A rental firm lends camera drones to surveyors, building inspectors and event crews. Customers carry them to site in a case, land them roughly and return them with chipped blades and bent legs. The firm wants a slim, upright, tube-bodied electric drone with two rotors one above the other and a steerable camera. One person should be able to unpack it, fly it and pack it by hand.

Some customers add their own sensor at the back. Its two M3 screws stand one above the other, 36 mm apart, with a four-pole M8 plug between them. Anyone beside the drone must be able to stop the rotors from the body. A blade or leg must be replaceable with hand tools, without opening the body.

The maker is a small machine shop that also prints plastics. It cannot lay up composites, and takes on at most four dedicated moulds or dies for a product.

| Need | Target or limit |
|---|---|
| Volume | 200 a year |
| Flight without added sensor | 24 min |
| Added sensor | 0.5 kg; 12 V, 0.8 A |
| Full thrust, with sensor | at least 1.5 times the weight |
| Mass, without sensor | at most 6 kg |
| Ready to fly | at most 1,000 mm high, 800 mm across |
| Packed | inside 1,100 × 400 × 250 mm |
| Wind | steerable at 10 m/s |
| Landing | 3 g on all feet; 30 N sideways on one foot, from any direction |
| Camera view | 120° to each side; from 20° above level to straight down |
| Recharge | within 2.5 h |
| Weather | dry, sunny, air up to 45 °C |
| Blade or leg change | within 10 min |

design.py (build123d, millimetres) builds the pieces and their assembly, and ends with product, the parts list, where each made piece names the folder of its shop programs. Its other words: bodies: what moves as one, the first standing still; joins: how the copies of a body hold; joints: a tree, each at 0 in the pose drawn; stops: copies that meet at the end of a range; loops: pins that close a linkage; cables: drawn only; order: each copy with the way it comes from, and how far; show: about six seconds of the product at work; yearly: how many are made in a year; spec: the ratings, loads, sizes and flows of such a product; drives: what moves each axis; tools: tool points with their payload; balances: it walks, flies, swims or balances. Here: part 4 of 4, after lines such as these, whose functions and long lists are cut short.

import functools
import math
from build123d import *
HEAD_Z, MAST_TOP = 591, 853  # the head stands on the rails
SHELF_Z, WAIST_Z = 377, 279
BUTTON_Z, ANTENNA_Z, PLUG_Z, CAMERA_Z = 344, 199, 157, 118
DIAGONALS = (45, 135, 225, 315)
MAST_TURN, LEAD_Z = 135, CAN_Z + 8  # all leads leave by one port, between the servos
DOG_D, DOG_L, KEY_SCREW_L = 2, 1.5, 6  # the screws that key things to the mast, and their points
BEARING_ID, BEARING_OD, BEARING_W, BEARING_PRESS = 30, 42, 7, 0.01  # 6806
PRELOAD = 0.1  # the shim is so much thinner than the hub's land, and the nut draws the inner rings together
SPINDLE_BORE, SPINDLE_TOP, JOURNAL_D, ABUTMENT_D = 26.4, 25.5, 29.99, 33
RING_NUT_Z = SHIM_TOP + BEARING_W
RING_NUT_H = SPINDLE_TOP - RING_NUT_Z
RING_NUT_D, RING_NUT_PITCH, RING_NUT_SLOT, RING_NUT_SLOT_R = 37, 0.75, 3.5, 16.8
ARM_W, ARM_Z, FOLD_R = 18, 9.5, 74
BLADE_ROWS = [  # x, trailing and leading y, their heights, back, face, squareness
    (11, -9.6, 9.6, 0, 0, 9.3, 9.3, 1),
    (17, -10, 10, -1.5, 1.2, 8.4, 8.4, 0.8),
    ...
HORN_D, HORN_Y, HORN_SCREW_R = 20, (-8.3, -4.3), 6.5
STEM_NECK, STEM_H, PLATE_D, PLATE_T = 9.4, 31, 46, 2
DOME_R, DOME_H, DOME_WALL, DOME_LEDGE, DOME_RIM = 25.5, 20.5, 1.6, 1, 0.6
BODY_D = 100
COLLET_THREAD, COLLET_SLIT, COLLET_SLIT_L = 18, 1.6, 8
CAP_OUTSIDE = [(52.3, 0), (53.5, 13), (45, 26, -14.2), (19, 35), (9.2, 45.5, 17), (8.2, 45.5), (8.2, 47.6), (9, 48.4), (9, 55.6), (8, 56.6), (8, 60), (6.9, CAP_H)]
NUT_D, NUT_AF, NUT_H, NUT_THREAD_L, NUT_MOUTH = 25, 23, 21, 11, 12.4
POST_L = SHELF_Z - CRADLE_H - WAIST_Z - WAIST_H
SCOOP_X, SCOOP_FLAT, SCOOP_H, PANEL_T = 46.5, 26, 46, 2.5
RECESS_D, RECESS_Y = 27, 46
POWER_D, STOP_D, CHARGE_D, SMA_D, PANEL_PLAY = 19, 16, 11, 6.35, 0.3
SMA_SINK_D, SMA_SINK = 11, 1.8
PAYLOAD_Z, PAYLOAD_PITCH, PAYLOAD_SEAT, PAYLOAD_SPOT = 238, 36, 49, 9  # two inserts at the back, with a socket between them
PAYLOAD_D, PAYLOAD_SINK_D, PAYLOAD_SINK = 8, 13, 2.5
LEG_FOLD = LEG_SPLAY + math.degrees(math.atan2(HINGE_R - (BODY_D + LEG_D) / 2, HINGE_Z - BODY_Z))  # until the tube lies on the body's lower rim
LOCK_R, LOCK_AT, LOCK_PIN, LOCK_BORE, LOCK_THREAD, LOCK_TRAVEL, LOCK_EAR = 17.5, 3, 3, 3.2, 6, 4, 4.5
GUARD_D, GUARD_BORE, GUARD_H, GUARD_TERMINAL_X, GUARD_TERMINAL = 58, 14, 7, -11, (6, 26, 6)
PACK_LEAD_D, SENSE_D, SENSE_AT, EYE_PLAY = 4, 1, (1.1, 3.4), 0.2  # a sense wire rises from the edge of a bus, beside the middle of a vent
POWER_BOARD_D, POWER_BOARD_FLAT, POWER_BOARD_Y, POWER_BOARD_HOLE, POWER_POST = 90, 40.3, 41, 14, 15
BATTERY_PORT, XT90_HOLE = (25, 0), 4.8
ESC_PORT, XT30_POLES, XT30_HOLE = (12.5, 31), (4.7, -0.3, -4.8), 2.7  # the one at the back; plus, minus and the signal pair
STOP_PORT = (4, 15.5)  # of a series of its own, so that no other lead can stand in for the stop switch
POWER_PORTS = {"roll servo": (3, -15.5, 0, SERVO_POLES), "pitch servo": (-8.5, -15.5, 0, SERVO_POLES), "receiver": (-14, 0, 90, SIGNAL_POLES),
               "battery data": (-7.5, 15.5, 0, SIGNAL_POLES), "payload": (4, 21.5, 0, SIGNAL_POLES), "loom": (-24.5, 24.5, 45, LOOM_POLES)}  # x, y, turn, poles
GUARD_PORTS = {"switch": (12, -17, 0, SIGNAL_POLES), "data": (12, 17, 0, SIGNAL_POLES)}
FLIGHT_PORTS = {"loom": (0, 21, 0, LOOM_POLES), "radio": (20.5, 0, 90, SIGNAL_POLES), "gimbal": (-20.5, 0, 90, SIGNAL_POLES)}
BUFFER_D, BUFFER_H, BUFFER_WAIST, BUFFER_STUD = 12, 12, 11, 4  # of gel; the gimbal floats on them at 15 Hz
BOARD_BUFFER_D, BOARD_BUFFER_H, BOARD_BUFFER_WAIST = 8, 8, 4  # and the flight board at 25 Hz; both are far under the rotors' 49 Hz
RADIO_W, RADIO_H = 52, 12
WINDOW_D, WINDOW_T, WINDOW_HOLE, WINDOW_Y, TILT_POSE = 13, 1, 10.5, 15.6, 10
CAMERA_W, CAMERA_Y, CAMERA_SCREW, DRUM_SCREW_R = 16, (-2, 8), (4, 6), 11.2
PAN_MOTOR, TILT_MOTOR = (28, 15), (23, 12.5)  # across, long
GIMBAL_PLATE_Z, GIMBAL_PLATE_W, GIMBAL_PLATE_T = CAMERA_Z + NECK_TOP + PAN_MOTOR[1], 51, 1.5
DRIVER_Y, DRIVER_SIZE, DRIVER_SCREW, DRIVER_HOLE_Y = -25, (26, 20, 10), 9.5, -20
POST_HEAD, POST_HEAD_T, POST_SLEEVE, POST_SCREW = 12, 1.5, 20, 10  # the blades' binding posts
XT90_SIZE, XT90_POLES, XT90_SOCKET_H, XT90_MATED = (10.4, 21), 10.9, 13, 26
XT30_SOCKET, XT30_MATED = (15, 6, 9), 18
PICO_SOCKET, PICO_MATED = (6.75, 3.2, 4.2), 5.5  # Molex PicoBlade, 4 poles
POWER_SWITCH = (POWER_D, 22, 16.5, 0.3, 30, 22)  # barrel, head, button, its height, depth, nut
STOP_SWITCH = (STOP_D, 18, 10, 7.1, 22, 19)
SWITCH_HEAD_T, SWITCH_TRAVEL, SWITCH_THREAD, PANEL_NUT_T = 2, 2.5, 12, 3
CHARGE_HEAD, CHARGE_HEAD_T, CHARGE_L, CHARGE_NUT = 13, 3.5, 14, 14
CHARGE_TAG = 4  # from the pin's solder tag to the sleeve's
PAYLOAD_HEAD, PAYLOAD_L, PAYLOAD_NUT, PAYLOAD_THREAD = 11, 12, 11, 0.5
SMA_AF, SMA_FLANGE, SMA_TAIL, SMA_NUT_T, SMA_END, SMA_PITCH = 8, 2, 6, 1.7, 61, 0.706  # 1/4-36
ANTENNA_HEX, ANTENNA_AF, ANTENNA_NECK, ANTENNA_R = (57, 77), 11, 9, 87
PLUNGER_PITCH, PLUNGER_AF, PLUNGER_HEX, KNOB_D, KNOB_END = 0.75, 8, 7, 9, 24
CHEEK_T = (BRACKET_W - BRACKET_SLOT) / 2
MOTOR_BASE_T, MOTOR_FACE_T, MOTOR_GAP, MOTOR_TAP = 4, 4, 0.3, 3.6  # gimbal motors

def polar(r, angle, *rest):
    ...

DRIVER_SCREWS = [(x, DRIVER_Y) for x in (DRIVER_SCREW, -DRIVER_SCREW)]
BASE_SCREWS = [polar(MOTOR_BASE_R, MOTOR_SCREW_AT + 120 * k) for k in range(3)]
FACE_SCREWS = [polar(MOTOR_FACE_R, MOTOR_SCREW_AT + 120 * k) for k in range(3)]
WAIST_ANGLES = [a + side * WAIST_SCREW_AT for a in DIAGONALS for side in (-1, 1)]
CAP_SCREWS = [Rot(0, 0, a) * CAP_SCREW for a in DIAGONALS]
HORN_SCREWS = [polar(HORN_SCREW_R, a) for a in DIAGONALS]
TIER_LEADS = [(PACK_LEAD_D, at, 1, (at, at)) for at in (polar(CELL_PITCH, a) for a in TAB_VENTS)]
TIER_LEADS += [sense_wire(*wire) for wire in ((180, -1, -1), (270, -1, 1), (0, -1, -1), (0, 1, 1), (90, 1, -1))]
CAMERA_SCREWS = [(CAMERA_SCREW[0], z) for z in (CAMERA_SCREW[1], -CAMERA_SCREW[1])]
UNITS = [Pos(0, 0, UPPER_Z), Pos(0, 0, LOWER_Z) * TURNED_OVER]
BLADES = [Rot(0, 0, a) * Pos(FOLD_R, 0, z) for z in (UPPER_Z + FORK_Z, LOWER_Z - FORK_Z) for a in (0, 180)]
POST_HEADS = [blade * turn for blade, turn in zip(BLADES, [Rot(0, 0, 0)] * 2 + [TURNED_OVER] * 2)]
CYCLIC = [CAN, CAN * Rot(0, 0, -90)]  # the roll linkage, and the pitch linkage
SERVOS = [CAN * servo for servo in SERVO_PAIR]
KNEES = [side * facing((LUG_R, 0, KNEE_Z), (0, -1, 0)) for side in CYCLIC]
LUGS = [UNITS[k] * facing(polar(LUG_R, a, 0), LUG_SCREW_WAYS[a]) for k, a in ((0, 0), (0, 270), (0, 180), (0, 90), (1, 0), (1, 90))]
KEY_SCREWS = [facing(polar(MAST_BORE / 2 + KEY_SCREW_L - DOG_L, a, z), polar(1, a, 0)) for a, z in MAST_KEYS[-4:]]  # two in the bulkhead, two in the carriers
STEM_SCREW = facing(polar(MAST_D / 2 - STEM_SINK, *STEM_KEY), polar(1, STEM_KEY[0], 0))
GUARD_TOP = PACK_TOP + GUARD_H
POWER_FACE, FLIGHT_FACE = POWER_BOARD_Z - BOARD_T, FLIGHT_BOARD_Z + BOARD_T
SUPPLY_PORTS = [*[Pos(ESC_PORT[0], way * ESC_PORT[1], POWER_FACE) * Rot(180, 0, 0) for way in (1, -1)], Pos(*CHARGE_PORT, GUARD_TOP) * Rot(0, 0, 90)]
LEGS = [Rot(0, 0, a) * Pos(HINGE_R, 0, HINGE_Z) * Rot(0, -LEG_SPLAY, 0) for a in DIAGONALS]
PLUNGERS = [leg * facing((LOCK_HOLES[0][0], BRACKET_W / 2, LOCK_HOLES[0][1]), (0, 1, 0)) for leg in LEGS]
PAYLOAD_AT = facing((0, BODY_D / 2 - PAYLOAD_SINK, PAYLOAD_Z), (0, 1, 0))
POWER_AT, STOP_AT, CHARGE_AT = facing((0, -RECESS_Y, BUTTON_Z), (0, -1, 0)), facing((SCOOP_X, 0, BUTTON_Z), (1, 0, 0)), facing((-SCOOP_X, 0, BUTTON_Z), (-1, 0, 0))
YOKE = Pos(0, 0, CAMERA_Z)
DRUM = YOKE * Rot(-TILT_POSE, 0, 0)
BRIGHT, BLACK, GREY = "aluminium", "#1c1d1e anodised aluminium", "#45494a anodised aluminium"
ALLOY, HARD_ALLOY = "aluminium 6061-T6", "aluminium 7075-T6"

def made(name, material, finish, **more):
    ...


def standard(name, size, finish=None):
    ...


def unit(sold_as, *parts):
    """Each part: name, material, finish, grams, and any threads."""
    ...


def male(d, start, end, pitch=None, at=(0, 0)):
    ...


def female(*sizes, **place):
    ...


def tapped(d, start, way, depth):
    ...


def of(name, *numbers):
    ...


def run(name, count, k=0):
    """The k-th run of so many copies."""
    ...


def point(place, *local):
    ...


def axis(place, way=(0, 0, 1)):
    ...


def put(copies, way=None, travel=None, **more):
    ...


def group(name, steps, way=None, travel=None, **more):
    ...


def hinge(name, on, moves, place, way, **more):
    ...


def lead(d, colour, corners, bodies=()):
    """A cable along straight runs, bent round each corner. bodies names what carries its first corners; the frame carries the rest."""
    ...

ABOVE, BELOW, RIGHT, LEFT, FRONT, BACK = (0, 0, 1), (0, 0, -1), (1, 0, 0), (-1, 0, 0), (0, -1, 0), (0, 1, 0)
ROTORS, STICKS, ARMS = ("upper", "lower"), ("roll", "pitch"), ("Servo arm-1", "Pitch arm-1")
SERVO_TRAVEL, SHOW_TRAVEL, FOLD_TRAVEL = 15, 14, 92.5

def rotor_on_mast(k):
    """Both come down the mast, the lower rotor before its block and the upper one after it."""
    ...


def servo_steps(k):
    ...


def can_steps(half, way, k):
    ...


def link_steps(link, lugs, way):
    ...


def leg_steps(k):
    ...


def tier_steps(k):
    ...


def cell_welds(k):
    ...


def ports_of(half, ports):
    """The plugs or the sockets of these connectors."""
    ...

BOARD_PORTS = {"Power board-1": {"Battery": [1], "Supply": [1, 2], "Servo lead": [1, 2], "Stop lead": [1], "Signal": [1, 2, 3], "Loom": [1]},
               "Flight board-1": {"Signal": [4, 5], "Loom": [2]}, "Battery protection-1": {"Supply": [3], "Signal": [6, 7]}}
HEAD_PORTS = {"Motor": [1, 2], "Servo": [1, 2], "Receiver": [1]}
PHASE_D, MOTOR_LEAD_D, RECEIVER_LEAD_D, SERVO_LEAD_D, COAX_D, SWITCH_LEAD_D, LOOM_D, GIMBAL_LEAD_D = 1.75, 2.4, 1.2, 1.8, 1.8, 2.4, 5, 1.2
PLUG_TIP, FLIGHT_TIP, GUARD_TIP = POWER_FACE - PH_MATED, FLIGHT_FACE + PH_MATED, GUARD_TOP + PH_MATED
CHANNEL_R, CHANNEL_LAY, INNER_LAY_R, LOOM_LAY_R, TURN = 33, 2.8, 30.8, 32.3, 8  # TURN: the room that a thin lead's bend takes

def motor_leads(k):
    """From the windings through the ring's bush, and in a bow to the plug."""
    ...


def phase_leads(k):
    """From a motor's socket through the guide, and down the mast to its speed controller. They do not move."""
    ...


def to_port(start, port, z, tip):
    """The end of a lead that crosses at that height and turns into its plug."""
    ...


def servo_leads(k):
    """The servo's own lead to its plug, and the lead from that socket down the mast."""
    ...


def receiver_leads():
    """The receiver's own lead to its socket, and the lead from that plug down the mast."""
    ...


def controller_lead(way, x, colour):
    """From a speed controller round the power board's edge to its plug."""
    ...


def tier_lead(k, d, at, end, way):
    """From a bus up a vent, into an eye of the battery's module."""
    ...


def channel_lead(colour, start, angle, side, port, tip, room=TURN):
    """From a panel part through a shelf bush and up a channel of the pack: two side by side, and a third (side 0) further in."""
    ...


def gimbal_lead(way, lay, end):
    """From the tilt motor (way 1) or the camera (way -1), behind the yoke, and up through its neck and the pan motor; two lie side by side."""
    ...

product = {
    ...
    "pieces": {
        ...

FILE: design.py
        **made("Spindle", HARD_ALLOY, BRIGHT, threads=[male(BEARING_ID, SPINDLE_TOP, RING_NUT_Z - PRELOAD, RING_NUT_PITCH)]),
        **made("Bearing nut", HARD_ALLOY, BRIGHT, threads=[female(BEARING_ID, 0, RING_NUT_H, RING_NUT_PITCH)]),
        **made("Tilt ring", ALLOY, BRIGHT),
        **made("Hub", HARD_ALLOY, BRIGHT),
        **made("Upper blade", "PA6-GF30", "#3a3d3e plastic"),
        **made("Lower blade", "PA6-GF30", "#3a3d3e plastic"),
        **made("Servo carrier", ALLOY, BRIGHT),
        **made("Servo arm", HARD_ALLOY, BRIGHT),
        **made("Pitch arm", HARD_ALLOY, BRIGHT),
        **made("Pushrod", HARD_ALLOY, BRIGHT),
        **made("Tie rod", HARD_ALLOY, BRIGHT),
        **made("Can front", "aluminium 6063-T6", BRIGHT),
        **made("Can back", "aluminium 6063-T6", BRIGHT),
        **made("Can lid", ALLOY, BRIGHT),
        **made("Collet nut", ALLOY, BLACK, threads=[female(COLLET_THREAD, 0, NUT_THREAD_L, 1)]),
        **made("Cap", ALLOY, BLACK, threads=[male(COLLET_THREAD, CAP_OUTSIDE[7][1], CAP_OUTSIDE[8][1], 1)]),
        **made("Top bulkhead", ALLOY, BRIGHT),
        **made("Rail", HARD_ALLOY, BRIGHT),
        **made("Shelf", ALLOY, BRIGHT),
        **made("Waist bulkhead", ALLOY, BRIGHT),
        **made("Ribbed shell", "ASA", "#202122 plastic"),
        **made("Smooth shell", "ASA", "#202122 plastic"),
        **made("Floor", "ASA", "#202122 plastic"),
        **made("Leg bracket", HARD_ALLOY, GREY),
        **made("Leg knuckle", HARD_ALLOY, GREY),
        **made("Leg", HARD_ALLOY, "#2f3434 anodised aluminium"),
        **made("End bus", "copper", "copper"),
        **made("Step bus", "copper", "copper"),
        **made("Link bus", "copper", "copper"),
        **made("Cell tray", "ASA", "#202122 plastic"),
        **made("Power board", "FR4", "green plastic"),
        **made("Flight board", "FR4", "green plastic"),
        **made("Gimbal plate", "aluminium 5052-H32", BRIGHT),
        **made("Yoke", "ASA", "#161718 plastic"),
        **made("Idler pod", "ASA", "#161718 plastic"),
        **made("Camera drum", "ASA", "#161718 plastic"),
        **made("Drum cap", ALLOY, BLACK),
        **standard("Cardan pin", "ISO2338 4x10"), **standard("Knee pin", "ISO2338 2.5x8"), **standard("Trim screw", "ISO4026 M5x6"),
        **unit("hardened dowel pin 4 m6 x 16, steel, ISO 8734", ("Leg pin", "hardened steel, 60 HRC", "ground steel", 1.58)),
        **standard("Flange screw", "ISO10642 M2.5x8"), **standard("Lid screw", "ISO10642 M2.5x8"), **standard("Waist screw", "ISO10642 M2.5x8", "blackened steel"),
        **standard("Floor screw", "ISO10642 M3x6", "blackened steel"), **standard("Tilt motor screw", "ISO10642 M2.5x5", "blackened steel"), **standard("Stem screw", "ISO10642 M2x4", "stainless steel"),
        **standard("Servo screw", "ISO4762 M3x8"), **standard("Horn screw", "ISO10642 M2.5x8"), **standard("Can screw", "ISO10642 M2x5", "stainless steel"), **standard("Link screw", "ISO4762 M2.5x14", "blackened steel"),
        **standard("Cap screw", "ISO4762 M3x14", "blackened steel"), **standard("Post screw", "ISO4762 M3x14"), **standard("Bracket screw", "ISO4762 M3x14"),
        **standard("Controller screw", "ISO4762 M2.5x6"), **standard("Radio screw", "ISO4762 M2.5x6"),
        **standard("Neck screw", "ISO4762 M2x10"), **standard("Drum screw", "ISO4762 M2x5"), **standard("Camera screw", "ISO4762 M2x16"),
        **standard("Power board screw", "ISO7380 M3x6"), **standard("Buffer screw", "ISO7380 M3x5"), **standard("Plate screw", "ISO7380 M2.5x4"),
        **standard("Drum cap screw", "TAPPING 2.2x9.5"), **standard("Idler pod screw", "TAPPING 2.2x9.5", "blackened steel"),
        **standard("Insert", "INSERT M3x4"), **standard("Clinch nut", "CLINCH M4"), **standard("Battery rod", "ROD M4x160"), **standard("Battery nut", "ISO10511 M4"),
        **unit("wave spring washer 10 x 16 x 0.2, three waves, free height 1.23, 70 N/mm", ("Wave washer", "stainless spring steel", "stainless steel", 0.19)),
        **unit("large washer ISO 7093 4.3 x 12 x 1, for M4", ("Battery washer", "steel", "zinc steel", 0.8)),
        **unit("flanged insulating cable bush 12 x 14 x 2, flange 16", ("Shelf cable bush", "pa66", "black plastic", 0.2)),
        **unit("flanged insulating cable bush 8 x 10 x 2.5, flange 13", ("Mast cable bush", "pa66", "black plastic", 0.2)),
        **unit("flanged insulating cable bush 6 x 8 x 4, flange 10", ("Ring cable bush", "pa66", "black plastic", 0.15)),
        **unit("flanged insulating cable bush 4 x 5 x 12, flange 7, cut to length", ("Stub cable bush", "pa66", "black plastic", 0.1)),
        **unit("flanged insulating cable bush 5 x 7 x 1.5, flange 10", ("Gimbal cable bush", "pa66", "black plastic", 0.1)),
        **standard("Idler bearing inner ring", "BEARING 688"), **standard("Idler bearing outer ring", "BEARING 688"),
        **unit("ball bearing 6806-2Z C3, 30 x 42 x 7, C 4.5 kN, C0 3.4 kN", ("Rotor bearing inner ring", "bearing steel 100Cr6", "steel", 9), ("Rotor bearing outer ring", "bearing steel 100Cr6", "steel", 16)),
        **unit("dog-point set screw ISO 4028, M3 x 6", ("Carrier set screw", "steel", "blackened steel", 0.22, male(3, 0, DOG_L + 0.5 - KEY_SCREW_L))),
        **unit("set screw with dog point ISO 4028, M3 x 6", ("Mast set screw", "steel", "blackened steel", 0.22, male(3, 0, DOG_L + 0.5 - KEY_SCREW_L))),
        **unit("ribbed round tube end plug 12 x 1, soft", ("Foot", "TPE", "#2f3434 plastic", 0.8)),
        **unit("shim ring 30 x 33 x 0.9, chosen in steps of 0.01 for 300 N of preload", ("Shim", "spring steel", "steel", 1)),
        **unit("flanged plain bush 4 x 5.5 x 5, flange 7.5, plastic", ("Cardan bush", "filled pa6 with solid lubricant", "dark grey plastic", 0.1)),
        **unit("frameless brushless outrunner motor 7210, 24 slots, 28 poles, 130 rpm/V, 43 V 900 W, 25 A peak, 1.25 N m continuous", ("Rotor motor stator", "electrical steel and copper", "copper", 142), ("Rotor motor magnet ring", "steel and NdFeB magnets", "nickel", 65)),
        **unit("binding post 6 x 20, M4 with a locking patch, flat heads 12, stainless", ("Blade bolt sleeve", "stainless steel 304", "stainless steel", 4.5, female(4, -POST_SLEEVE, POST_SCREW + 2 - POST_SLEEVE)),
               ("Blade bolt screw", "stainless steel 304", "stainless steel", 2.2, male(4, 0, -POST_SCREW))),
        **unit("spherical plain bearing 2.5 x 8 x 4, ball 8 wide", ("Link bearing race", "PTFE-lined stainless steel", "stainless steel", 0.7), ("Link bearing ball", "bearing steel 100Cr6", "chrome", 1)),
        **unit("spherical plain bearing 2.5 x 6.4 x 2.5, ball 4 wide", ("Knee bearing race", "PTFE-lined stainless steel", "stainless steel", 0.25), ("Knee bearing ball", "bearing steel 100Cr6", "chrome", 0.3)),
        **unit("brushless standard servo 40 x 20, low profile, 15 V 2 A, steel gears, 4 N m, 0.2 s per 60 deg, with disc horn", ("Servo case", "aluminium", "black paint", 62),
               ("Servo output", "aluminium", BRIGHT, 4, *[tapped(2.5, (x, HORN_Y[0], z), BACK, HORN_Y[1] - HORN_Y[0]) for x, z in HORN_SCREWS])),
        **unit("brass board spacer M3 x 15 with stud 4, 5.5 across flats", ("Board standoff", "brass", "brass", 3.2, male(3, 0, -4), female(3, POWER_POST, POWER_POST - 7.5))),
        **unit("male-female hexagon standoff M3 x 85 + 8, 5.5 across flats, aluminium", ("Frame post", "aluminium", BRIGHT, 6, male(3, 0, -8), female(3, POST_L, POST_L - 7.5))),
        **unit("satellite receiver module 12 V 0.05 A, three constellations, with patch antenna and compass, CAN", ("Satellite receiver", "ceramic on FR4", "#c9b99b plastic", 16)),
        **unit("brushless speed controller 12S 40 A, sensorless, with active braking, screw terminals and heat spreader", ("Speed controller", "aluminium and FR4", "blue paint", 26)),
        **unit("thermal pad 0.5 mm, 6 W/m K", ("Thermal pad", "filled silicone", "grey plastic", 1.4)),
        **unit("XT90 board socket, 90 A", ("Battery socket", "PA66 and gilt brass", "yellow plastic", 6)),
        **unit("XT90-S anti-spark plug, 90 A", ("Battery plug", "PA66 and gilt brass", "yellow plastic", 9)),
        **unit("XT30 (2+2) board socket, 30 A and two signal poles", ("Supply socket", "PA66 and gilt brass", "yellow plastic", 1.5)),
        **unit("XT30 (2+2) plug, 30 A and two signal poles", ("Supply plug", "PA66 and gilt brass", "yellow plastic", 1.5)),
        **unit("MR30 socket, 3 poles, 30 A", ("Motor socket", "PA66 and gilt brass", "yellow plastic", 1.2)), **unit("MR30 plug, 3 poles, 30 A", ("Motor plug", "PA66 and gilt brass", "yellow plastic", 1.2)),
        **unit("latching in-line socket, 3 poles, 3 A", ("Servo socket", "PA66", "black plastic", 0.3)), **unit("latching in-line plug, 3 poles, 3 A", ("Servo plug", "PA66", "black plastic", 0.3)),
        **unit("keyed round socket 5.5, 4 poles, 1 A", ("Receiver socket", "PA66 and gilt brass", "black plastic", 0.5)), **unit("keyed round plug 5.5, 4 poles, 1 A", ("Receiver plug", "PA66 and gilt brass", "black plastic", 0.5)),
        **unit("JST PH header, 3 poles, 2 A", ("Servo lead socket", "PA66", "white plastic", 0.15)), **unit("JST PH plug, 3 poles, 2 A", ("Servo lead plug", "PA66", "white plastic", 0.15)),
        **unit("Molex PicoBlade header, 4 poles, 1 A", ("Stop lead socket", "PA66", "white plastic", 0.1)), **unit("Molex PicoBlade plug, 4 poles, 1 A", ("Stop lead plug", "PA66", "white plastic", 0.1)),
        **unit("JST PH header, 4 poles, 2 A", ("Signal socket", "PA66", "white plastic", 0.2)), **unit("JST PH plug, 4 poles, 2 A", ("Signal plug", "PA66", "white plastic", 0.2)),
        **unit("JST PH header, 12 poles, 2 A", ("Loom socket", "PA66", "white plastic", 0.5)), **unit("JST PH plug, 12 poles, 2 A", ("Loom plug", "PA66", "white plastic", 0.5)),
        **unit("lithium-ion cell 21700, 3.6 V 4.2 Ah, 45 A, sleeved, with an insulating ring round its plus pole", ("Cell", "nickel-plated steel", "#3f7f5f paint", 67)),
        **unit("flight battery protection module (BMS) 12S 50.4 V 100 A, with balancer, shunt, CAN, thermistor, 100 A fuse, charge port and switch input", ("Battery protection", "aluminium and FR4", "blue paint", 35)),
        **unit("gel buffer mount 12 x 12 M3, stud 4 mm and tapped hole, 0.3 N/mm", ("Rubber buffer", "silicone gel on steel plates", "black rubber", 2.2, male(3, 0, -BUFFER_STUD), female(3, BUFFER_H, BUFFER_H - BUFFER_STUD - 0.5))),
        **unit("waisted gel buffer mount 8 x 8 M3, stud 4 mm and tapped hole, 0.1 N/mm", ("Board buffer", "silicone gel on steel plates", "black rubber", 1, male(3, 0, -BUFFER_STUD), female(3, BOARD_BUFFER_H, BOARD_BUFFER_H - BUFFER_STUD - 0.5))),
        **unit("video and control radio module 2.4 GHz, 12 V 8 W", ("Radio", "aluminium and FR4", "dark grey paint", 55)),
        **unit("panel push button 19 mm, latching, flush, 5 A, lit", ("Power switch body", "aluminium", "#4a1414 paint", 12, male(POWER_D, 0, -SWITCH_THREAD, 1)), ("Power switch button", "PC", "#f2a9a6 plastic", 2),
               ("Power switch nut", "nickel brass", "nickel", 4, female(POWER_D, 0, PANEL_NUT_T, 1))),
        **unit("panel push button 16 mm, latching, raised, normally closed, 3 A", ("Stop switch body", "aluminium", "#a02424 paint", 8, male(STOP_D, 0, -SWITCH_THREAD, 1)), ("Stop switch button", "PC", "#e8706e plastic", 1.5),
               ("Stop switch nut", "nickel brass", "nickel", 3, female(STOP_D, 0, PANEL_NUT_T, 1))),
        **unit("DC barrel socket, panel 5.5 x 2.5, M11, 60 V 5 A", ("Charge socket", "nickel brass", "nickel", 6, male(CHARGE_D, 0, -CHARGE_L, 1)), ("Charge socket nut", "nickel brass", "nickel", 2, female(CHARGE_D, 0, PANEL_NUT_T, 1))),
        **unit("sensor socket M8, 4 poles, 30 V 3 A, for a panel", ("Payload socket", "nickel brass", "black paint", 3.5, male(PAYLOAD_D, 0, -PAYLOAD_L, PAYLOAD_THREAD)),
               ("Payload socket nut", "nickel brass", "nickel", 1.2, female(PAYLOAD_D, 0, PANEL_NUT_T, PAYLOAD_THREAD))),
        **unit("SMA bulkhead socket, 1/4-36, long thread", ("Antenna socket", "nickel brass", "nickel", 4, male(SMA_D, BODY_D / 2 - SMA_SINK - PANEL_T, SMA_END, SMA_PITCH)),
               ("Antenna socket nut", "nickel brass", "nickel", 0.4, female(SMA_D, 0, SMA_NUT_T, SMA_PITCH))),
        **unit("right-angle whip antenna 2.4 GHz, SMA", ("Antenna base", "nickel brass", "#6b6e6e paint", 9, female(SMA_D, ANTENNA_HEX[0], SMA_END, SMA_PITCH)), ("Antenna whip", "ABS", "#1c1d1e plastic", 11)),
        **unit("hole plug 12 mm, flat head 15.5, panel 0.8 to 3.2", ("Service plug", "pa66", "#2a2b2c plastic", 0.64)),
        **unit("index plunger M6x0.75, pin 3, travel 4, no rest position", ("Index plunger body", "stainless steel 303", "blackened steel", 3, male(LOCK_THREAD, 0, -CHEEK_T, PLUNGER_PITCH)), ("Index plunger pin", "hardened steel pin with a pa6 knob", "#1c1d1e plastic", 2.5)),
        **unit("two-axis gimbal driver module 12 V 2 x 1 A, with USB service socket", ("Gimbal driver", "aluminium and FR4", "blue paint", 9, *[female(2.5, DRIVER_SIZE[2], DRIVER_SIZE[2] - MOTOR_TAP, at=(x, 0)) for x, _ in DRIVER_SCREWS])),
        **unit("hollow-shaft brushless gimbal motor 2208, 12 V 0.6 A, 0.04 N m, with bearings and magnetic encoder", ("Pan motor stator", "aluminium, steel and copper", "black paint", 22, *[female(2.5, 0, MOTOR_TAP, at=at) for at in BASE_SCREWS]),
               ("Pan motor rotor", "aluminium and magnets", "black paint", 14, *[female(2, PAN_MOTOR[1], PAN_MOTOR[1] - MOTOR_TAP, at=at) for at in FACE_SCREWS])),
        **unit("hollow-shaft brushless gimbal motor 1806, 12 V 0.5 A, 0.025 N m, with bearings and magnetic encoder", ("Tilt motor stator", "aluminium, steel and copper", "black paint", 12, *[female(2.5, 0, MOTOR_TAP, at=at) for at in BASE_SCREWS]),
               ("Tilt motor rotor", "aluminium and magnets", "black paint", 8, *[female(2, TILT_MOTOR[1], TILT_MOTOR[1] - MOTOR_TAP, at=at) for at in FACE_SCREWS])),
        **unit("camera module 1080p with lens and inertial sensor, 12 V 1.5 W", ("Camera", "aluminium and glass", "#9a9c9e paint", 7, *[tapped(2, (-CAMERA_W / 2, y, z), RIGHT, MOTOR_TAP) for y, z in CAMERA_SCREWS])),
        **unit("coated window glass 13 x 1", ("Window", "glass", "clear", 0.3)),
    },
    "bodies": {
        "frame": of("Mast"),
        **{f"{rotor} cardan": of("Cardan ring", k + 1) + run("Cardan bush", 2, 2 * k) + run("Cardan pin", 2, k) for k, rotor in enumerate(ROTORS)},
        **{f"{rotor} ring": [f"{name}-{k + 1}" for name in ("Tilt ring", "Spindle", "Rotor motor stator", "Ring cable bush", "Shim", "Bearing nut")] + run("Cardan bush", 2, 2 * k + 1) + run("Flange screw", 4, k) + run("Rotor bearing inner ring", 2, k)
           + of("Link bearing ball", *lugs) + of("Link screw", *lugs) for k, (rotor, lugs) in enumerate(zip(ROTORS, ((1, 2, 3, 4), (5, 6))))},
        **{f"{rotor} hub": of("Hub", k + 1) + of("Rotor motor magnet ring", k + 1) + run("Rotor bearing outer ring", 2, k) + run("Trim screw", 2, k) + run("Wave washer", 2, k) for k, rotor in enumerate(ROTORS)},
        **{f"blade {k + 1}": [blade, f"Blade bolt sleeve-{k + 1}", f"Blade bolt screw-{k + 1}"] for k, blade in enumerate(run("Upper blade", 2) + run("Lower blade", 2))},
        **{f"{stick} arm": [ARMS[k], f"Servo output-{k + 1}", f"Knee bearing race-{k + 1}", *run("Horn screw", 4, k)] for k, stick in enumerate(STICKS)},
        **{f"{stick} pushrod": [f"{name}-{k + 1}" for name in ("Pushrod", "Knee pin", "Knee bearing ball", "Link bearing race")] for k, stick in enumerate(STICKS)},
        **{f"{stick} tie rod": of("Tie rod", k + 1) + of("Link bearing race", k + 3, k + 5) for k, stick in enumerate(STICKS)},
        **{f"leg {n}": of("Leg knuckle", n) + of("Leg", n) + of("Foot", n) for n in (1, 2, 3, 4)},
        **{f"plunger {n}": of("Index plunger pin", n) for n in (1, 2, 3, 4)},
        "power button": of("Power switch button"),
        "stop button": of("Stop switch button"),
        "yoke": [f"{name}-1" for name in ("Yoke", "Pan motor rotor", "Tilt motor stator", "Idler pod", "Idler bearing outer ring")] + run("Neck screw", 3) + run("Tilt motor screw", 3) + run("Idler pod screw", 2),
        "drum": [f"{name}-1" for name in ("Camera drum", "Tilt motor rotor", "Window", "Drum cap", "Stub cable bush", "Camera", "Idler bearing inner ring")] + run("Drum screw", 3) + run("Camera screw", 2) + run("Drum cap screw", 2),
    },

    "joins": [
        ["Satellite receiver-1", "Stem-1", "glue"], ["Receiver socket-1", "Stem-1", "glue"], ["Dome-1", "Stem-1", "glue"],
        *[[piece, "Mast-1", "glue"] for piece in run("Trunnion block", 2) + of("Lead guide")], *[[socket, "Lead guide-1", "glue"] for socket in run("Motor socket", 2) + run("Servo socket", 2)],
        ["Mast cable bush-1", "Top bulkhead-1", "glue"], *[[f"Ring cable bush-{n}", f"Tilt ring-{n}", "glue"] for n in (1, 2)],
        *[[pin, f"Cardan ring-{k + 1}", "press"] for k in range(2) for pin in run("Cardan pin", 2, k)],
        *[[f"Cardan bush-{4 * k + m + 1}", f"{holder}-{k + 1}", "press"] for k in range(2) for m, holder in enumerate(["Cardan ring"] * 2 + ["Spindle"] * 2)],
        *[[f"Rotor motor stator-{n}", f"Tilt ring-{n}", "glue"] for n in (1, 2)],
        *[[f"Rotor motor magnet ring-{n}", f"Hub-{n}", "glue"] for n in (1, 2)],
        *[[ring, f"Hub-{k + 1}", "press"] for k in range(2) for ring in run("Rotor bearing outer ring", 2, k)],
        *[[f"Knee bearing race-{k + 1}", arm, "press"] for k, arm in enumerate(ARMS)],
        *[[f"Knee pin-{n}", f"Pushrod-{n}", "press"] for n in (1, 2)],
        *[[race, link, "press"] for race, link in zip(run("Link bearing race", 6), run("Pushrod", 2) + 2 * run("Tie rod", 2))],
        *[[f"Leg pin-{n}", f"Leg bracket-{n}", "press"] for n in (1, 2, 3, 4)],
        *[[f"Leg-{n}", f"Leg knuckle-{n}", "glue"] for n in (1, 2, 3, 4)],
        *[[f"Foot-{n}", f"Leg-{n}", "press"] for n in (1, 2, 3, 4)],
        *[[insert, holder, "press"] for holder, inserts in (("Smooth shell-1", of("Insert", 1, 2, 3, 4, 9, 10)), ("Floor-1", run("Insert", 4, 1))) for insert in inserts],  # knurled, and melted in
        ["Clinch nut-1", "Shelf-1", "press"], ["Service plug-1", "Smooth shell-1", "snap"], ["Battery protection-1", "Cell tray-4", "glue"],
        *cell_welds(0), *cell_welds(1),
        *[[socket, board, "solder"] for board, ports in BOARD_PORTS.items() for socket in ports_of("socket", ports)],
        *[[plug, socket, "press"] for ports in (*BOARD_PORTS.values(), HEAD_PORTS) for plug, socket in zip(ports_of("plug", ports), ports_of("socket", ports))],  # held by sprung contacts and detents
        *[[bush, "Shelf-1", "glue"] for bush in run("Shelf cable bush", 4)], *[[bush, "Gimbal plate-1", "glue"] for bush in run("Gimbal cable bush", 2)], ["Stub cable bush-1", "Drum cap-1", "glue"],
        ["Window-1", "Camera drum-1", "glue"], ["Idler bearing outer ring-1", "Idler pod-1", "glue"],
    ],
    "joints": [
        *[hinge(f"{stick} servo", "frame", f"{stick} arm", SERVOS[k], BACK, range=[-SERVO_TRAVEL, SERVO_TRAVEL]) for k, stick in enumerate(STICKS)],
        *[hinge(f"{rotor} pitch", "frame", f"{rotor} cardan", UNITS[k], RIGHT) for k, rotor in enumerate(ROTORS)],
        *[hinge(f"{rotor} roll", f"{rotor} cardan", f"{rotor} ring", UNITS[k], BACK) for k, rotor in enumerate(ROTORS)],
        *[hinge(f"{rotor} rotor", f"{rotor} ring", f"{rotor} hub", UNITS[k], ABOVE) for k, rotor in enumerate(ROTORS)],
        *[hinge(f"blade fold {k + 1}", f"{ROTORS[k // 2]} hub", f"blade {k + 1}", BLADES[k], ABOVE, range=[-FOLD_TRAVEL, FOLD_TRAVEL], holds_by=[f"Wave washer-{k + 1}", blade])
          for k, blade in enumerate(run("Upper blade", 2) + run("Lower blade", 2))],
        *[{"name": f"{stick} knee", "type": "ball", "on": f"{stick} arm", "moves": f"{stick} pushrod", "at": point(KNEES[k]), "axis": ABOVE} for k, stick in enumerate(STICKS)],
        *[{"name": f"{stick} tie", "type": "ball", "on": "upper ring", "moves": f"{stick} tie rod", "at": point(LUGS[k + 2]), "axis": ABOVE} for k, stick in enumerate(STICKS)],
        *[{"name": f"leg lock {k + 1}", "type": "slide", "on": "frame", "moves": f"plunger {k + 1}", "at": point(place), "axis": axis(place), "range": [0, LOCK_TRAVEL]} for k, place in enumerate(PLUNGERS)],
        *[hinge(f"leg fold {k + 1}", "frame", f"leg {k + 1}", leg, BACK, range=[0, LEG_FOLD], after={f"leg lock {k + 1}": LOCK_TRAVEL}, holds_by=[f"Index plunger pin-{k + 1}", f"Leg knuckle-{k + 1}"], lifted=True) for k, leg in enumerate(LEGS)],
        *[{"name": name, "type": "slide", "on": "frame", "moves": f"{name} button", "at": point(place), "axis": axis(place, BELOW), "range": [0, SWITCH_TRAVEL]} for name, place in (("power", POWER_AT), ("stop", STOP_AT))],
        hinge("camera pan", "frame", "yoke", Pos(0, 0, GIMBAL_PLATE_Z - MOTOR_BASE_T), ABOVE, range=[-150, 150]),
        hinge("camera tilt", "yoke", "drum", YOKE, LEFT, range=[-90 - TILT_POSE, 30 - TILT_POSE]),
    ],
    "loops": [
        *[{"type": "ball", "between": [f"{stick} pushrod", "upper ring"], "at": point(LUGS[k])} for k, stick in enumerate(STICKS)],
        *[{"type": "ball", "between": [f"{stick} tie rod", "lower ring"], "at": point(LUGS[k + 4])} for k, stick in enumerate(STICKS)],
    ],
    "stops": [{"joint": f"leg fold {n}", "at": at, "between": pair} for n in (1, 2, 3, 4) for at, pair in ((0, [f"Leg knuckle-{n}", f"Leg bracket-{n}"]), (LEG_FOLD, [f"Leg-{n}", "Smooth shell-1"]))],
    # Hover takes 0.96 N m at 2,940 and 3,250 rpm, and 1.05 N m with the payload; 1.8 N m lifts 1.7 times the laden weight, and takes 39 V at 4,450 rpm.
    # The levers give the rings 1.5 times the servo's torque: 2 N m rated, 6 at stall. Wind or flight at 10 m/s asks 1.8 N m of them;
    #   the controller limits the rings to 60 deg/s, whose gyroscopic pulse is 2.3 N m.
    "drives": [
        *[{"joint": f"{rotor} rotor", "by": of("Rotor motor stator", k + 1) + of("Rotor motor magnet ring", k + 1), "rated": 1.25, "peak": 1.8, "speed": 26700} for k, rotor in enumerate(ROTORS)],
        *[{"joint": f"{stick} servo", "by": of("Servo case", k + 1) + of("Servo output", k + 1), "rated": 1.35, "peak": 4, "speed": 300} for k, stick in enumerate(STICKS)],
        {"joint": "camera pan", "by": ["Pan motor stator-1", "Pan motor rotor-1"], "rated": 0.03, "peak": 0.04, "speed": 180},
        {"joint": "camera tilt", "by": ["Tilt motor stator-1", "Tilt motor rotor-1"], "rated": 0.02, "peak": 0.025, "speed": 180},
    ],
    "tools": [{"on": "Smooth shell-1", "at": [0, PAYLOAD_SEAT, PAYLOAD_Z], "payload_kg": 0.5}],  # an extra sensor is screwed to the two inserts, and plugged in between them
    # Rails. Battery: 12S2P, 43.2 V, 8.4 Ah, through its module (100 A, 100 A fuse), which the power switch turns on; 18 A in hover, 52 A peak.
    #   The module reports cell volts, current and heat to the flight board over CAN, by the power board and the loom. In flight it only warns, and never cuts.
    #   Charging, 50.4 V, 5 A: a red and a black lead (18 AWG) from the barrel socket to the module's charge port.
    #   Motor rails, 43.2 V: from the power board's cut-off transistors, which the stop switch opens; 25 A peak to each 40 A speed controller.
    #   15 V, 4 A: converter on the power board; the two servos, 2 A each at stall.
    #   12 V, 3 A: converter on the power board; payload 0.8 A and satellite receiver, each behind a 1.1 A fuse, the stop switch's lamp, and by the loom radio 0.7 A, gimbal driver 1.1 A,
    #   camera 0.15 A, and the flight board, which makes its own 3.3 V.
    # Rotor motors: three fine-stranded silicone leads each to a plug at the can's back; from its socket three PTFE leads (16 AWG, 200 C; 13 A in hover, 25 A for half a minute)
    #   down the mast to the terminals of a speed controller, which commutates without sensors and brakes.
    # Servos and satellite receiver: one lead each up the mast, to a plug in the can or the stem. Their signals, the throttles and the stop switch's state pass the loom to the flight board.
    #   The mast's leads fill 41 % of its bore. They are drawn in as one bundle, with their contacts crimped on; the three small housings are clipped on below.
    # Pan motor: one lead from the gimbal driver. Tilt motor: one for its windings, one for its encoder. Camera: supply from the gimbal driver, video to the radio.
    # Antennas: one coaxial lead each from the radio.
    "cables": [
        *[cable for k in range(2) for cable in (*motor_leads(k), *phase_leads(k), *servo_leads(k))], *receiver_leads(),
        *[controller_lead(way, x, colour) for way in (1, -1) for x, colour in zip(XT30_POLES, ("red", "black", "white"))],
        *[lead(PACK_LEAD_D, colour, [(BATTERY_PORT[0], y, POWER_FACE - XT90_MATED), (BATTERY_PORT[0], y, GUARD_TOP + 2.7), (GUARD_TERMINAL_X + GUARD_TERMINAL[0] / 2, y, GUARD_TOP + 2.7)])
          for y, colour in ((XT90_POLES / 2, "red"), (-XT90_POLES / 2, "black"))],
        *[tier_lead(k, *sizes) for k in range(2) for sizes in TIER_LEADS],
        lead(SWITCH_LEAD_D, "grey", [(*GUARD_PORTS["data"][:2], GUARD_TIP), *to_port(GUARD_PORTS["data"], POWER_PORTS["battery data"], GUARD_TIP + TURN, PLUG_TIP)]),
        channel_lead("grey", [(0, POWER_SWITCH[4] - RECESS_Y, BUTTON_Z), (0, -6, BUTTON_Z), (-20, -8, BUTTON_Z + TURN)], 225, 1, GUARD_PORTS["switch"], GUARD_TIP),
        channel_lead("red", [(CHARGE_L - SCOOP_X, 0, BUTTON_Z), (-23, 0, BUTTON_Z)], 225, -1, point(SUPPLY_PORTS[2], XT30_POLES[0], 0, 0), GUARD_TOP + XT30_MATED, TURN + 3),
        channel_lead("black", [(CHARGE_L - SCOOP_X, 0, BUTTON_Z + CHARGE_TAG), (-23, 0, BUTTON_Z + CHARGE_TAG)], 225, 0, point(SUPPLY_PORTS[2], XT30_POLES[1], 0, 0), GUARD_TOP + XT30_MATED),
        channel_lead("grey", [(SCOOP_X - STOP_SWITCH[4], 0, BUTTON_Z), (10, 0, BUTTON_Z)], 45, -1, STOP_PORT, POWER_FACE - PICO_MATED),
        channel_lead("grey", [point(PAYLOAD_AT, 0, 0, -PAYLOAD_L), (0, 23, PAYLOAD_Z), (0, CHANNEL_R, WAIST_Z - 15), (0, CHANNEL_R, BUTTON_Z - 15)], 45, 1, POWER_PORTS["payload"], PLUG_TIP),
        lead(LOOM_D, "black", [(*FLIGHT_PORTS["loom"][:2], FLIGHT_TIP), (*FLIGHT_PORTS["loom"][:2], FLIGHT_TIP + 10), polar(LOOM_LAY_R, 135, SHELF_Z - 15), polar(LOOM_LAY_R, 135, GUARD_TIP),
                               (*POWER_PORTS["loom"][:2], PLUG_TIP - TURN), (*POWER_PORTS["loom"][:2], PLUG_TIP)]),
        lead(SWITCH_LEAD_D, "grey", [(*FLIGHT_PORTS["radio"][:2], FLIGHT_TIP), (*FLIGHT_PORTS["radio"][:2], FLIGHT_TIP + 9), (38, 0, FLIGHT_TIP + 9), (38, 0, WAIST_Z - RADIO_H / 2), (RADIO_W / 2, 0, WAIST_Z - RADIO_H / 2)]),
        lead(SWITCH_LEAD_D, "grey", [(*FLIGHT_PORTS["gimbal"][:2], FLIGHT_TIP), (*FLIGHT_PORTS["gimbal"][:2], FLIGHT_TIP + 9), (-38, 0, FLIGHT_TIP + 9), (-38, 0, 245), (-29, -31, 200), (-29, -31, GIMBAL_PLATE_Z - 5), (-DRIVER_SIZE[0] / 2, -31, GIMBAL_PLATE_Z - 5)]),
        *[lead(COAX_D, "black", [(way * (BODY_D / 2 - SMA_SINK - PANEL_T - SMA_FLANGE - SMA_TAIL), 0, ANTENNA_Z), (way * 16, 0, ANTENNA_Z), (way * 16, 0, WAIST_Z - RADIO_H)]) for way in (1, -1)],
        lead(GIMBAL_LEAD_D, "black", [polar(PAN_MOTOR[0] / 2, 300, GIMBAL_PLATE_Z - 2), (DRIVER_SCREW, DRIVER_Y + DRIVER_SIZE[1] / 2, GIMBAL_PLATE_Z - 2)]),
        gimbal_lead(1, 1, "driver"), gimbal_lead(1, -1, "driver"), gimbal_lead(-1, -1, "driver"), gimbal_lead(-1, 1, "radio"),
    ],
    "order": [
        put("Smooth shell-1"), put(run("Insert", 4), BELOW, 8), put(of("Insert", 9, 10), BACK, 8), put("Payload socket-1", BACK, 16), put("Payload socket nut-1", path=[[0, -12, 0], [0, 0, -100]]),
        *group("avionics", [
            put("Waist bulkhead-1"), put(run("Board buffer", 4), ABOVE, 8),
            *group("flight board", [put("Flight board-1"), put(ports_of("socket", BOARD_PORTS["Flight board-1"]), ABOVE, 5)], ABOVE, 5),
            put(run("Buffer screw", 4), ABOVE, 8), put(ports_of("plug", BOARD_PORTS["Flight board-1"]), ABOVE, 8), put("Radio-1", BELOW, 5), put(run("Radio screw", 4), BELOW, 20)], ABOVE, 120),
        *[put(f"Waist screw-{k + 1}", polar(1, a, 0), 10) for k, a in enumerate(WAIST_ANGLES)],
        put(["Power switch body-1", "Power switch button-1"], FRONT, 36), put("Power switch nut-1", path=[[0, 28, 0], [0, 0, 55]]),
        put(["Stop switch body-1", "Stop switch button-1"], RIGHT, 28), put("Stop switch nut-1", path=[[-21, 0, 0], [0, 0, 55]]),
        put("Charge socket-1", LEFT, 20), put("Charge socket nut-1", path=[[13, 0, 0], [0, 0, 55]]),
        *[step for n, way in ((1, 1), (2, -1)) for step in (put(f"Antenna socket-{n}", path=[[-way * 22, 0, 0], [0, 0, -60]]), put(f"Antenna socket nut-{n}", (way, 0, 0), 15))],
        *group("frame", [put("Shelf-1"), put("Clinch nut-1", BELOW, 4), put(run("Shelf cable bush", 4), BELOW, 4), put(run("Rail", 4), ABOVE, 5), put(run("Frame post", 4), BELOW, 10), put("Battery rod-1", ABOVE, 8)], ABOVE, 100),
        put(run("Post screw", 4), BELOW, 140), put("Ribbed shell-1", ABOVE, 220),
        *[step for k in range(4) for step in leg_steps(k)],
        *group("battery", [*tier_steps(0), *tier_steps(1), put("Battery protection-1", ABOVE, 5), put(ports_of("socket", BOARD_PORTS["Battery protection-1"]), ABOVE, 5)], ABOVE, 215),
        put("Battery washer-1", ABOVE, 70), put("Battery nut-1", ABOVE, 70), put(ports_of("plug", BOARD_PORTS["Battery protection-1"]), ABOVE, 60),
        *group("head", [
            put("Top bulkhead-1"), put("Mast cable bush-1", BELOW, 8), put("Mast-1", ABOVE, 15), put("Mast set screw-1", RIGHT, 45), put("Mast set screw-2", LEFT, 45),
            put("Cap-1", ABOVE, 280), put("Collet nut-1", ABOVE, 235), *rotor_on_mast(1),
            *group("servos", [put("Servo carrier-1"), put("Servo carrier-2", BELOW, 5), *servo_steps(0), *servo_steps(1),
                              put("Can lid-1", ABOVE, 10), put(run("Lid screw", 2), ABOVE, 10), put("Can lid-2", BELOW, 10), put(run("Lid screw", 2, 1), BELOW, 10)], ABOVE, 125),
            put(run("Carrier set screw", 2), axis(KEY_SCREWS[2]), 30),
            *group("lead guide", [put("Lead guide-1"), put(run("Motor socket", 2), BACK, 10), put(run("Servo socket", 2), BELOW, 10)], polar(1, MAST_TURN, 0), 35), put(run("Servo plug", 2), BELOW, 8),
            *rotor_on_mast(0), *can_steps("Can back-1", BACK, 1), put(run("Motor plug", 2), BACK, 18),
            *[step for k in range(2) for step in (*link_steps(f"Pushrod-{k + 1}", [k + 1], axis(CYCLIC[k], RIGHT)), put(f"Knee pin-{k + 1}", axis(KNEES[k]), 10), *link_steps(f"Tie rod-{k + 1}", [k + 3, k + 5], axis(CYCLIC[k], LEFT)))],
            *can_steps("Can front-1", FRONT, 0),
            *group("stem", [put("Stem-1"), put("Receiver socket-1", BELOW, 14), put("Satellite receiver-1", ABOVE, 5), put("Dome-1", ABOVE, 12), put("Receiver plug-1", BELOW, 8)], ABOVE, 32),
            put("Stem screw-1", axis(STEM_SCREW), 6),
            put(run("Thermal pad", 2), BELOW, 18), put(run("Speed controller", 2), BELOW, 18), put(run("Controller screw", 4), BELOW, 20), put(run("Board standoff", 4), BELOW, 25),
            *group("power board", [put("Power board-1"), put(ports_of("socket", BOARD_PORTS["Power board-1"]), BELOW, 5)], BELOW, 5),
            put(run("Power board screw", 4), BELOW, 10), put(ports_of("plug", BOARD_PORTS["Power board-1"]), BELOW, 15)], ABOVE, 50),
        *[put(f"Cap screw-{k + 1}", axis(screw), 22) for k, screw in enumerate(CAP_SCREWS)],
        *group("gimbal", [
            put("Floor-1"), put(run("Insert", 4, 1), ABOVE, 6), put(run("Rubber buffer", 4), ABOVE, 6),
            *group("gimbal plate", [put("Gimbal plate-1"), put(run("Gimbal cable bush", 2), ABOVE, 4), put(["Pan motor stator-1", "Pan motor rotor-1"], BELOW, 5), put("Gimbal driver-1", BELOW, 5), put(run("Plate screw", 5), ABOVE, 6)], ABOVE, 18),
            put(run("Buffer screw", 4, 1), ABOVE, 8), put("Yoke-1", BELOW, 8), put(run("Neck screw", 3), BELOW, 50),
            put(["Tilt motor stator-1", "Tilt motor rotor-1"], LEFT, 65), put(run("Tilt motor screw", 3), RIGHT, 8),
            put("Camera drum-1", LEFT, 50), put(run("Drum screw", 3), LEFT, 50), put("Window-1", axis(DRUM, FRONT), 4),
            *group("drum cap", [put("Drum cap-1"), put("Stub cable bush-1", RIGHT, 24), put("Camera-1", RIGHT, 5), put(run("Camera screw", 2), LEFT, 22)], LEFT, 32), put(run("Drum cap screw", 2), LEFT, 14),
            *group("idler pod", [put("Idler pod-1"), put(["Idler bearing inner ring-1", "Idler bearing outer ring-1"], RIGHT, 7)], LEFT, 8), put(run("Idler pod screw", 2), LEFT, 24)], BELOW, 25),
        put(run("Floor screw", 4), BELOW, 8), put("Service plug-1", FRONT, 12),
        *[put(of("Antenna base", n) + of("Antenna whip", n), way, 8) for n, way in ((1, RIGHT), (2, LEFT))],
        *[step for k, blade in enumerate(run("Upper blade", 2) + run("Lower blade", 2))
          for step in (put(f"Wave washer-{k + 1}", axis(POST_HEADS[k]), 4), put(blade, axis(BLADES[k], RIGHT), 25), put(f"Blade bolt sleeve-{k + 1}", axis(POST_HEADS[k]), 22), put(f"Blade bolt screw-{k + 1}", axis(POST_HEADS[k], BELOW), 12))],
    ],
    "show": [
        {"move": {"upper rotor": 360, "lower rotor": 360, "camera tilt": -50}, "seconds": 1.2, "steady": True},
        {"move": {"upper rotor": 900, "lower rotor": 900, "roll servo": SHOW_TRAVEL, "camera pan": 80}, "seconds": 1.2, "steady": True},
        {"move": {"upper rotor": 1440, "lower rotor": 1440, "pitch servo": SHOW_TRAVEL, "camera tilt": -100, "camera pan": 0}, "seconds": 1.2, "steady": True},
        {"move": {"upper rotor": 1980, "lower rotor": 1980, "roll servo": -SHOW_TRAVEL, "pitch servo": 0, "camera tilt": -30, "camera pan": -80}, "seconds": 1.2, "steady": True},
        {"move": {"upper rotor": 2520, "lower rotor": 2520, "pitch servo": -SHOW_TRAVEL, "camera tilt": 15, "camera pan": -40}, "seconds": 1.2, "steady": True},
        {"move": {"upper rotor": 2880, "lower rotor": 2880, "roll servo": 0, "pitch servo": 0, "camera tilt": 0, "camera pan": 0}, "seconds": 1.2, "steady": True},
    ],
    "spec": {"grams": 4500, "size": [2 * (FOLD_R + BLADE_ROWS[-1][0]), None, MAST_TOP + STEM_H + DOME_H], "volts": 43.2, "run_hours": 0.4,
             "watts": 790,  # the mean of a flight, whose peaks are 2,000
             "loads": [{"on": "Hub-1", "newtons": 57, "way": ABOVE}, {"on": "Hub-2", "newtons": 37, "way": ABOVE}, {"joint": "upper rotor", "newton_metres": 1.8},  # full thrust
                       *[{"joint": f"{stick} servo", "newton_metres": 4} for stick in STICKS],  # a gust that stalls the servo
                       {"on": "Foot-1", "newtons": 40, "way": ABOVE}, {"on": "Foot-2", "newtons": 30, "way": polar(1, DIAGONALS[0], 0)}]},  # a landing at 3 g, and one with drift
}
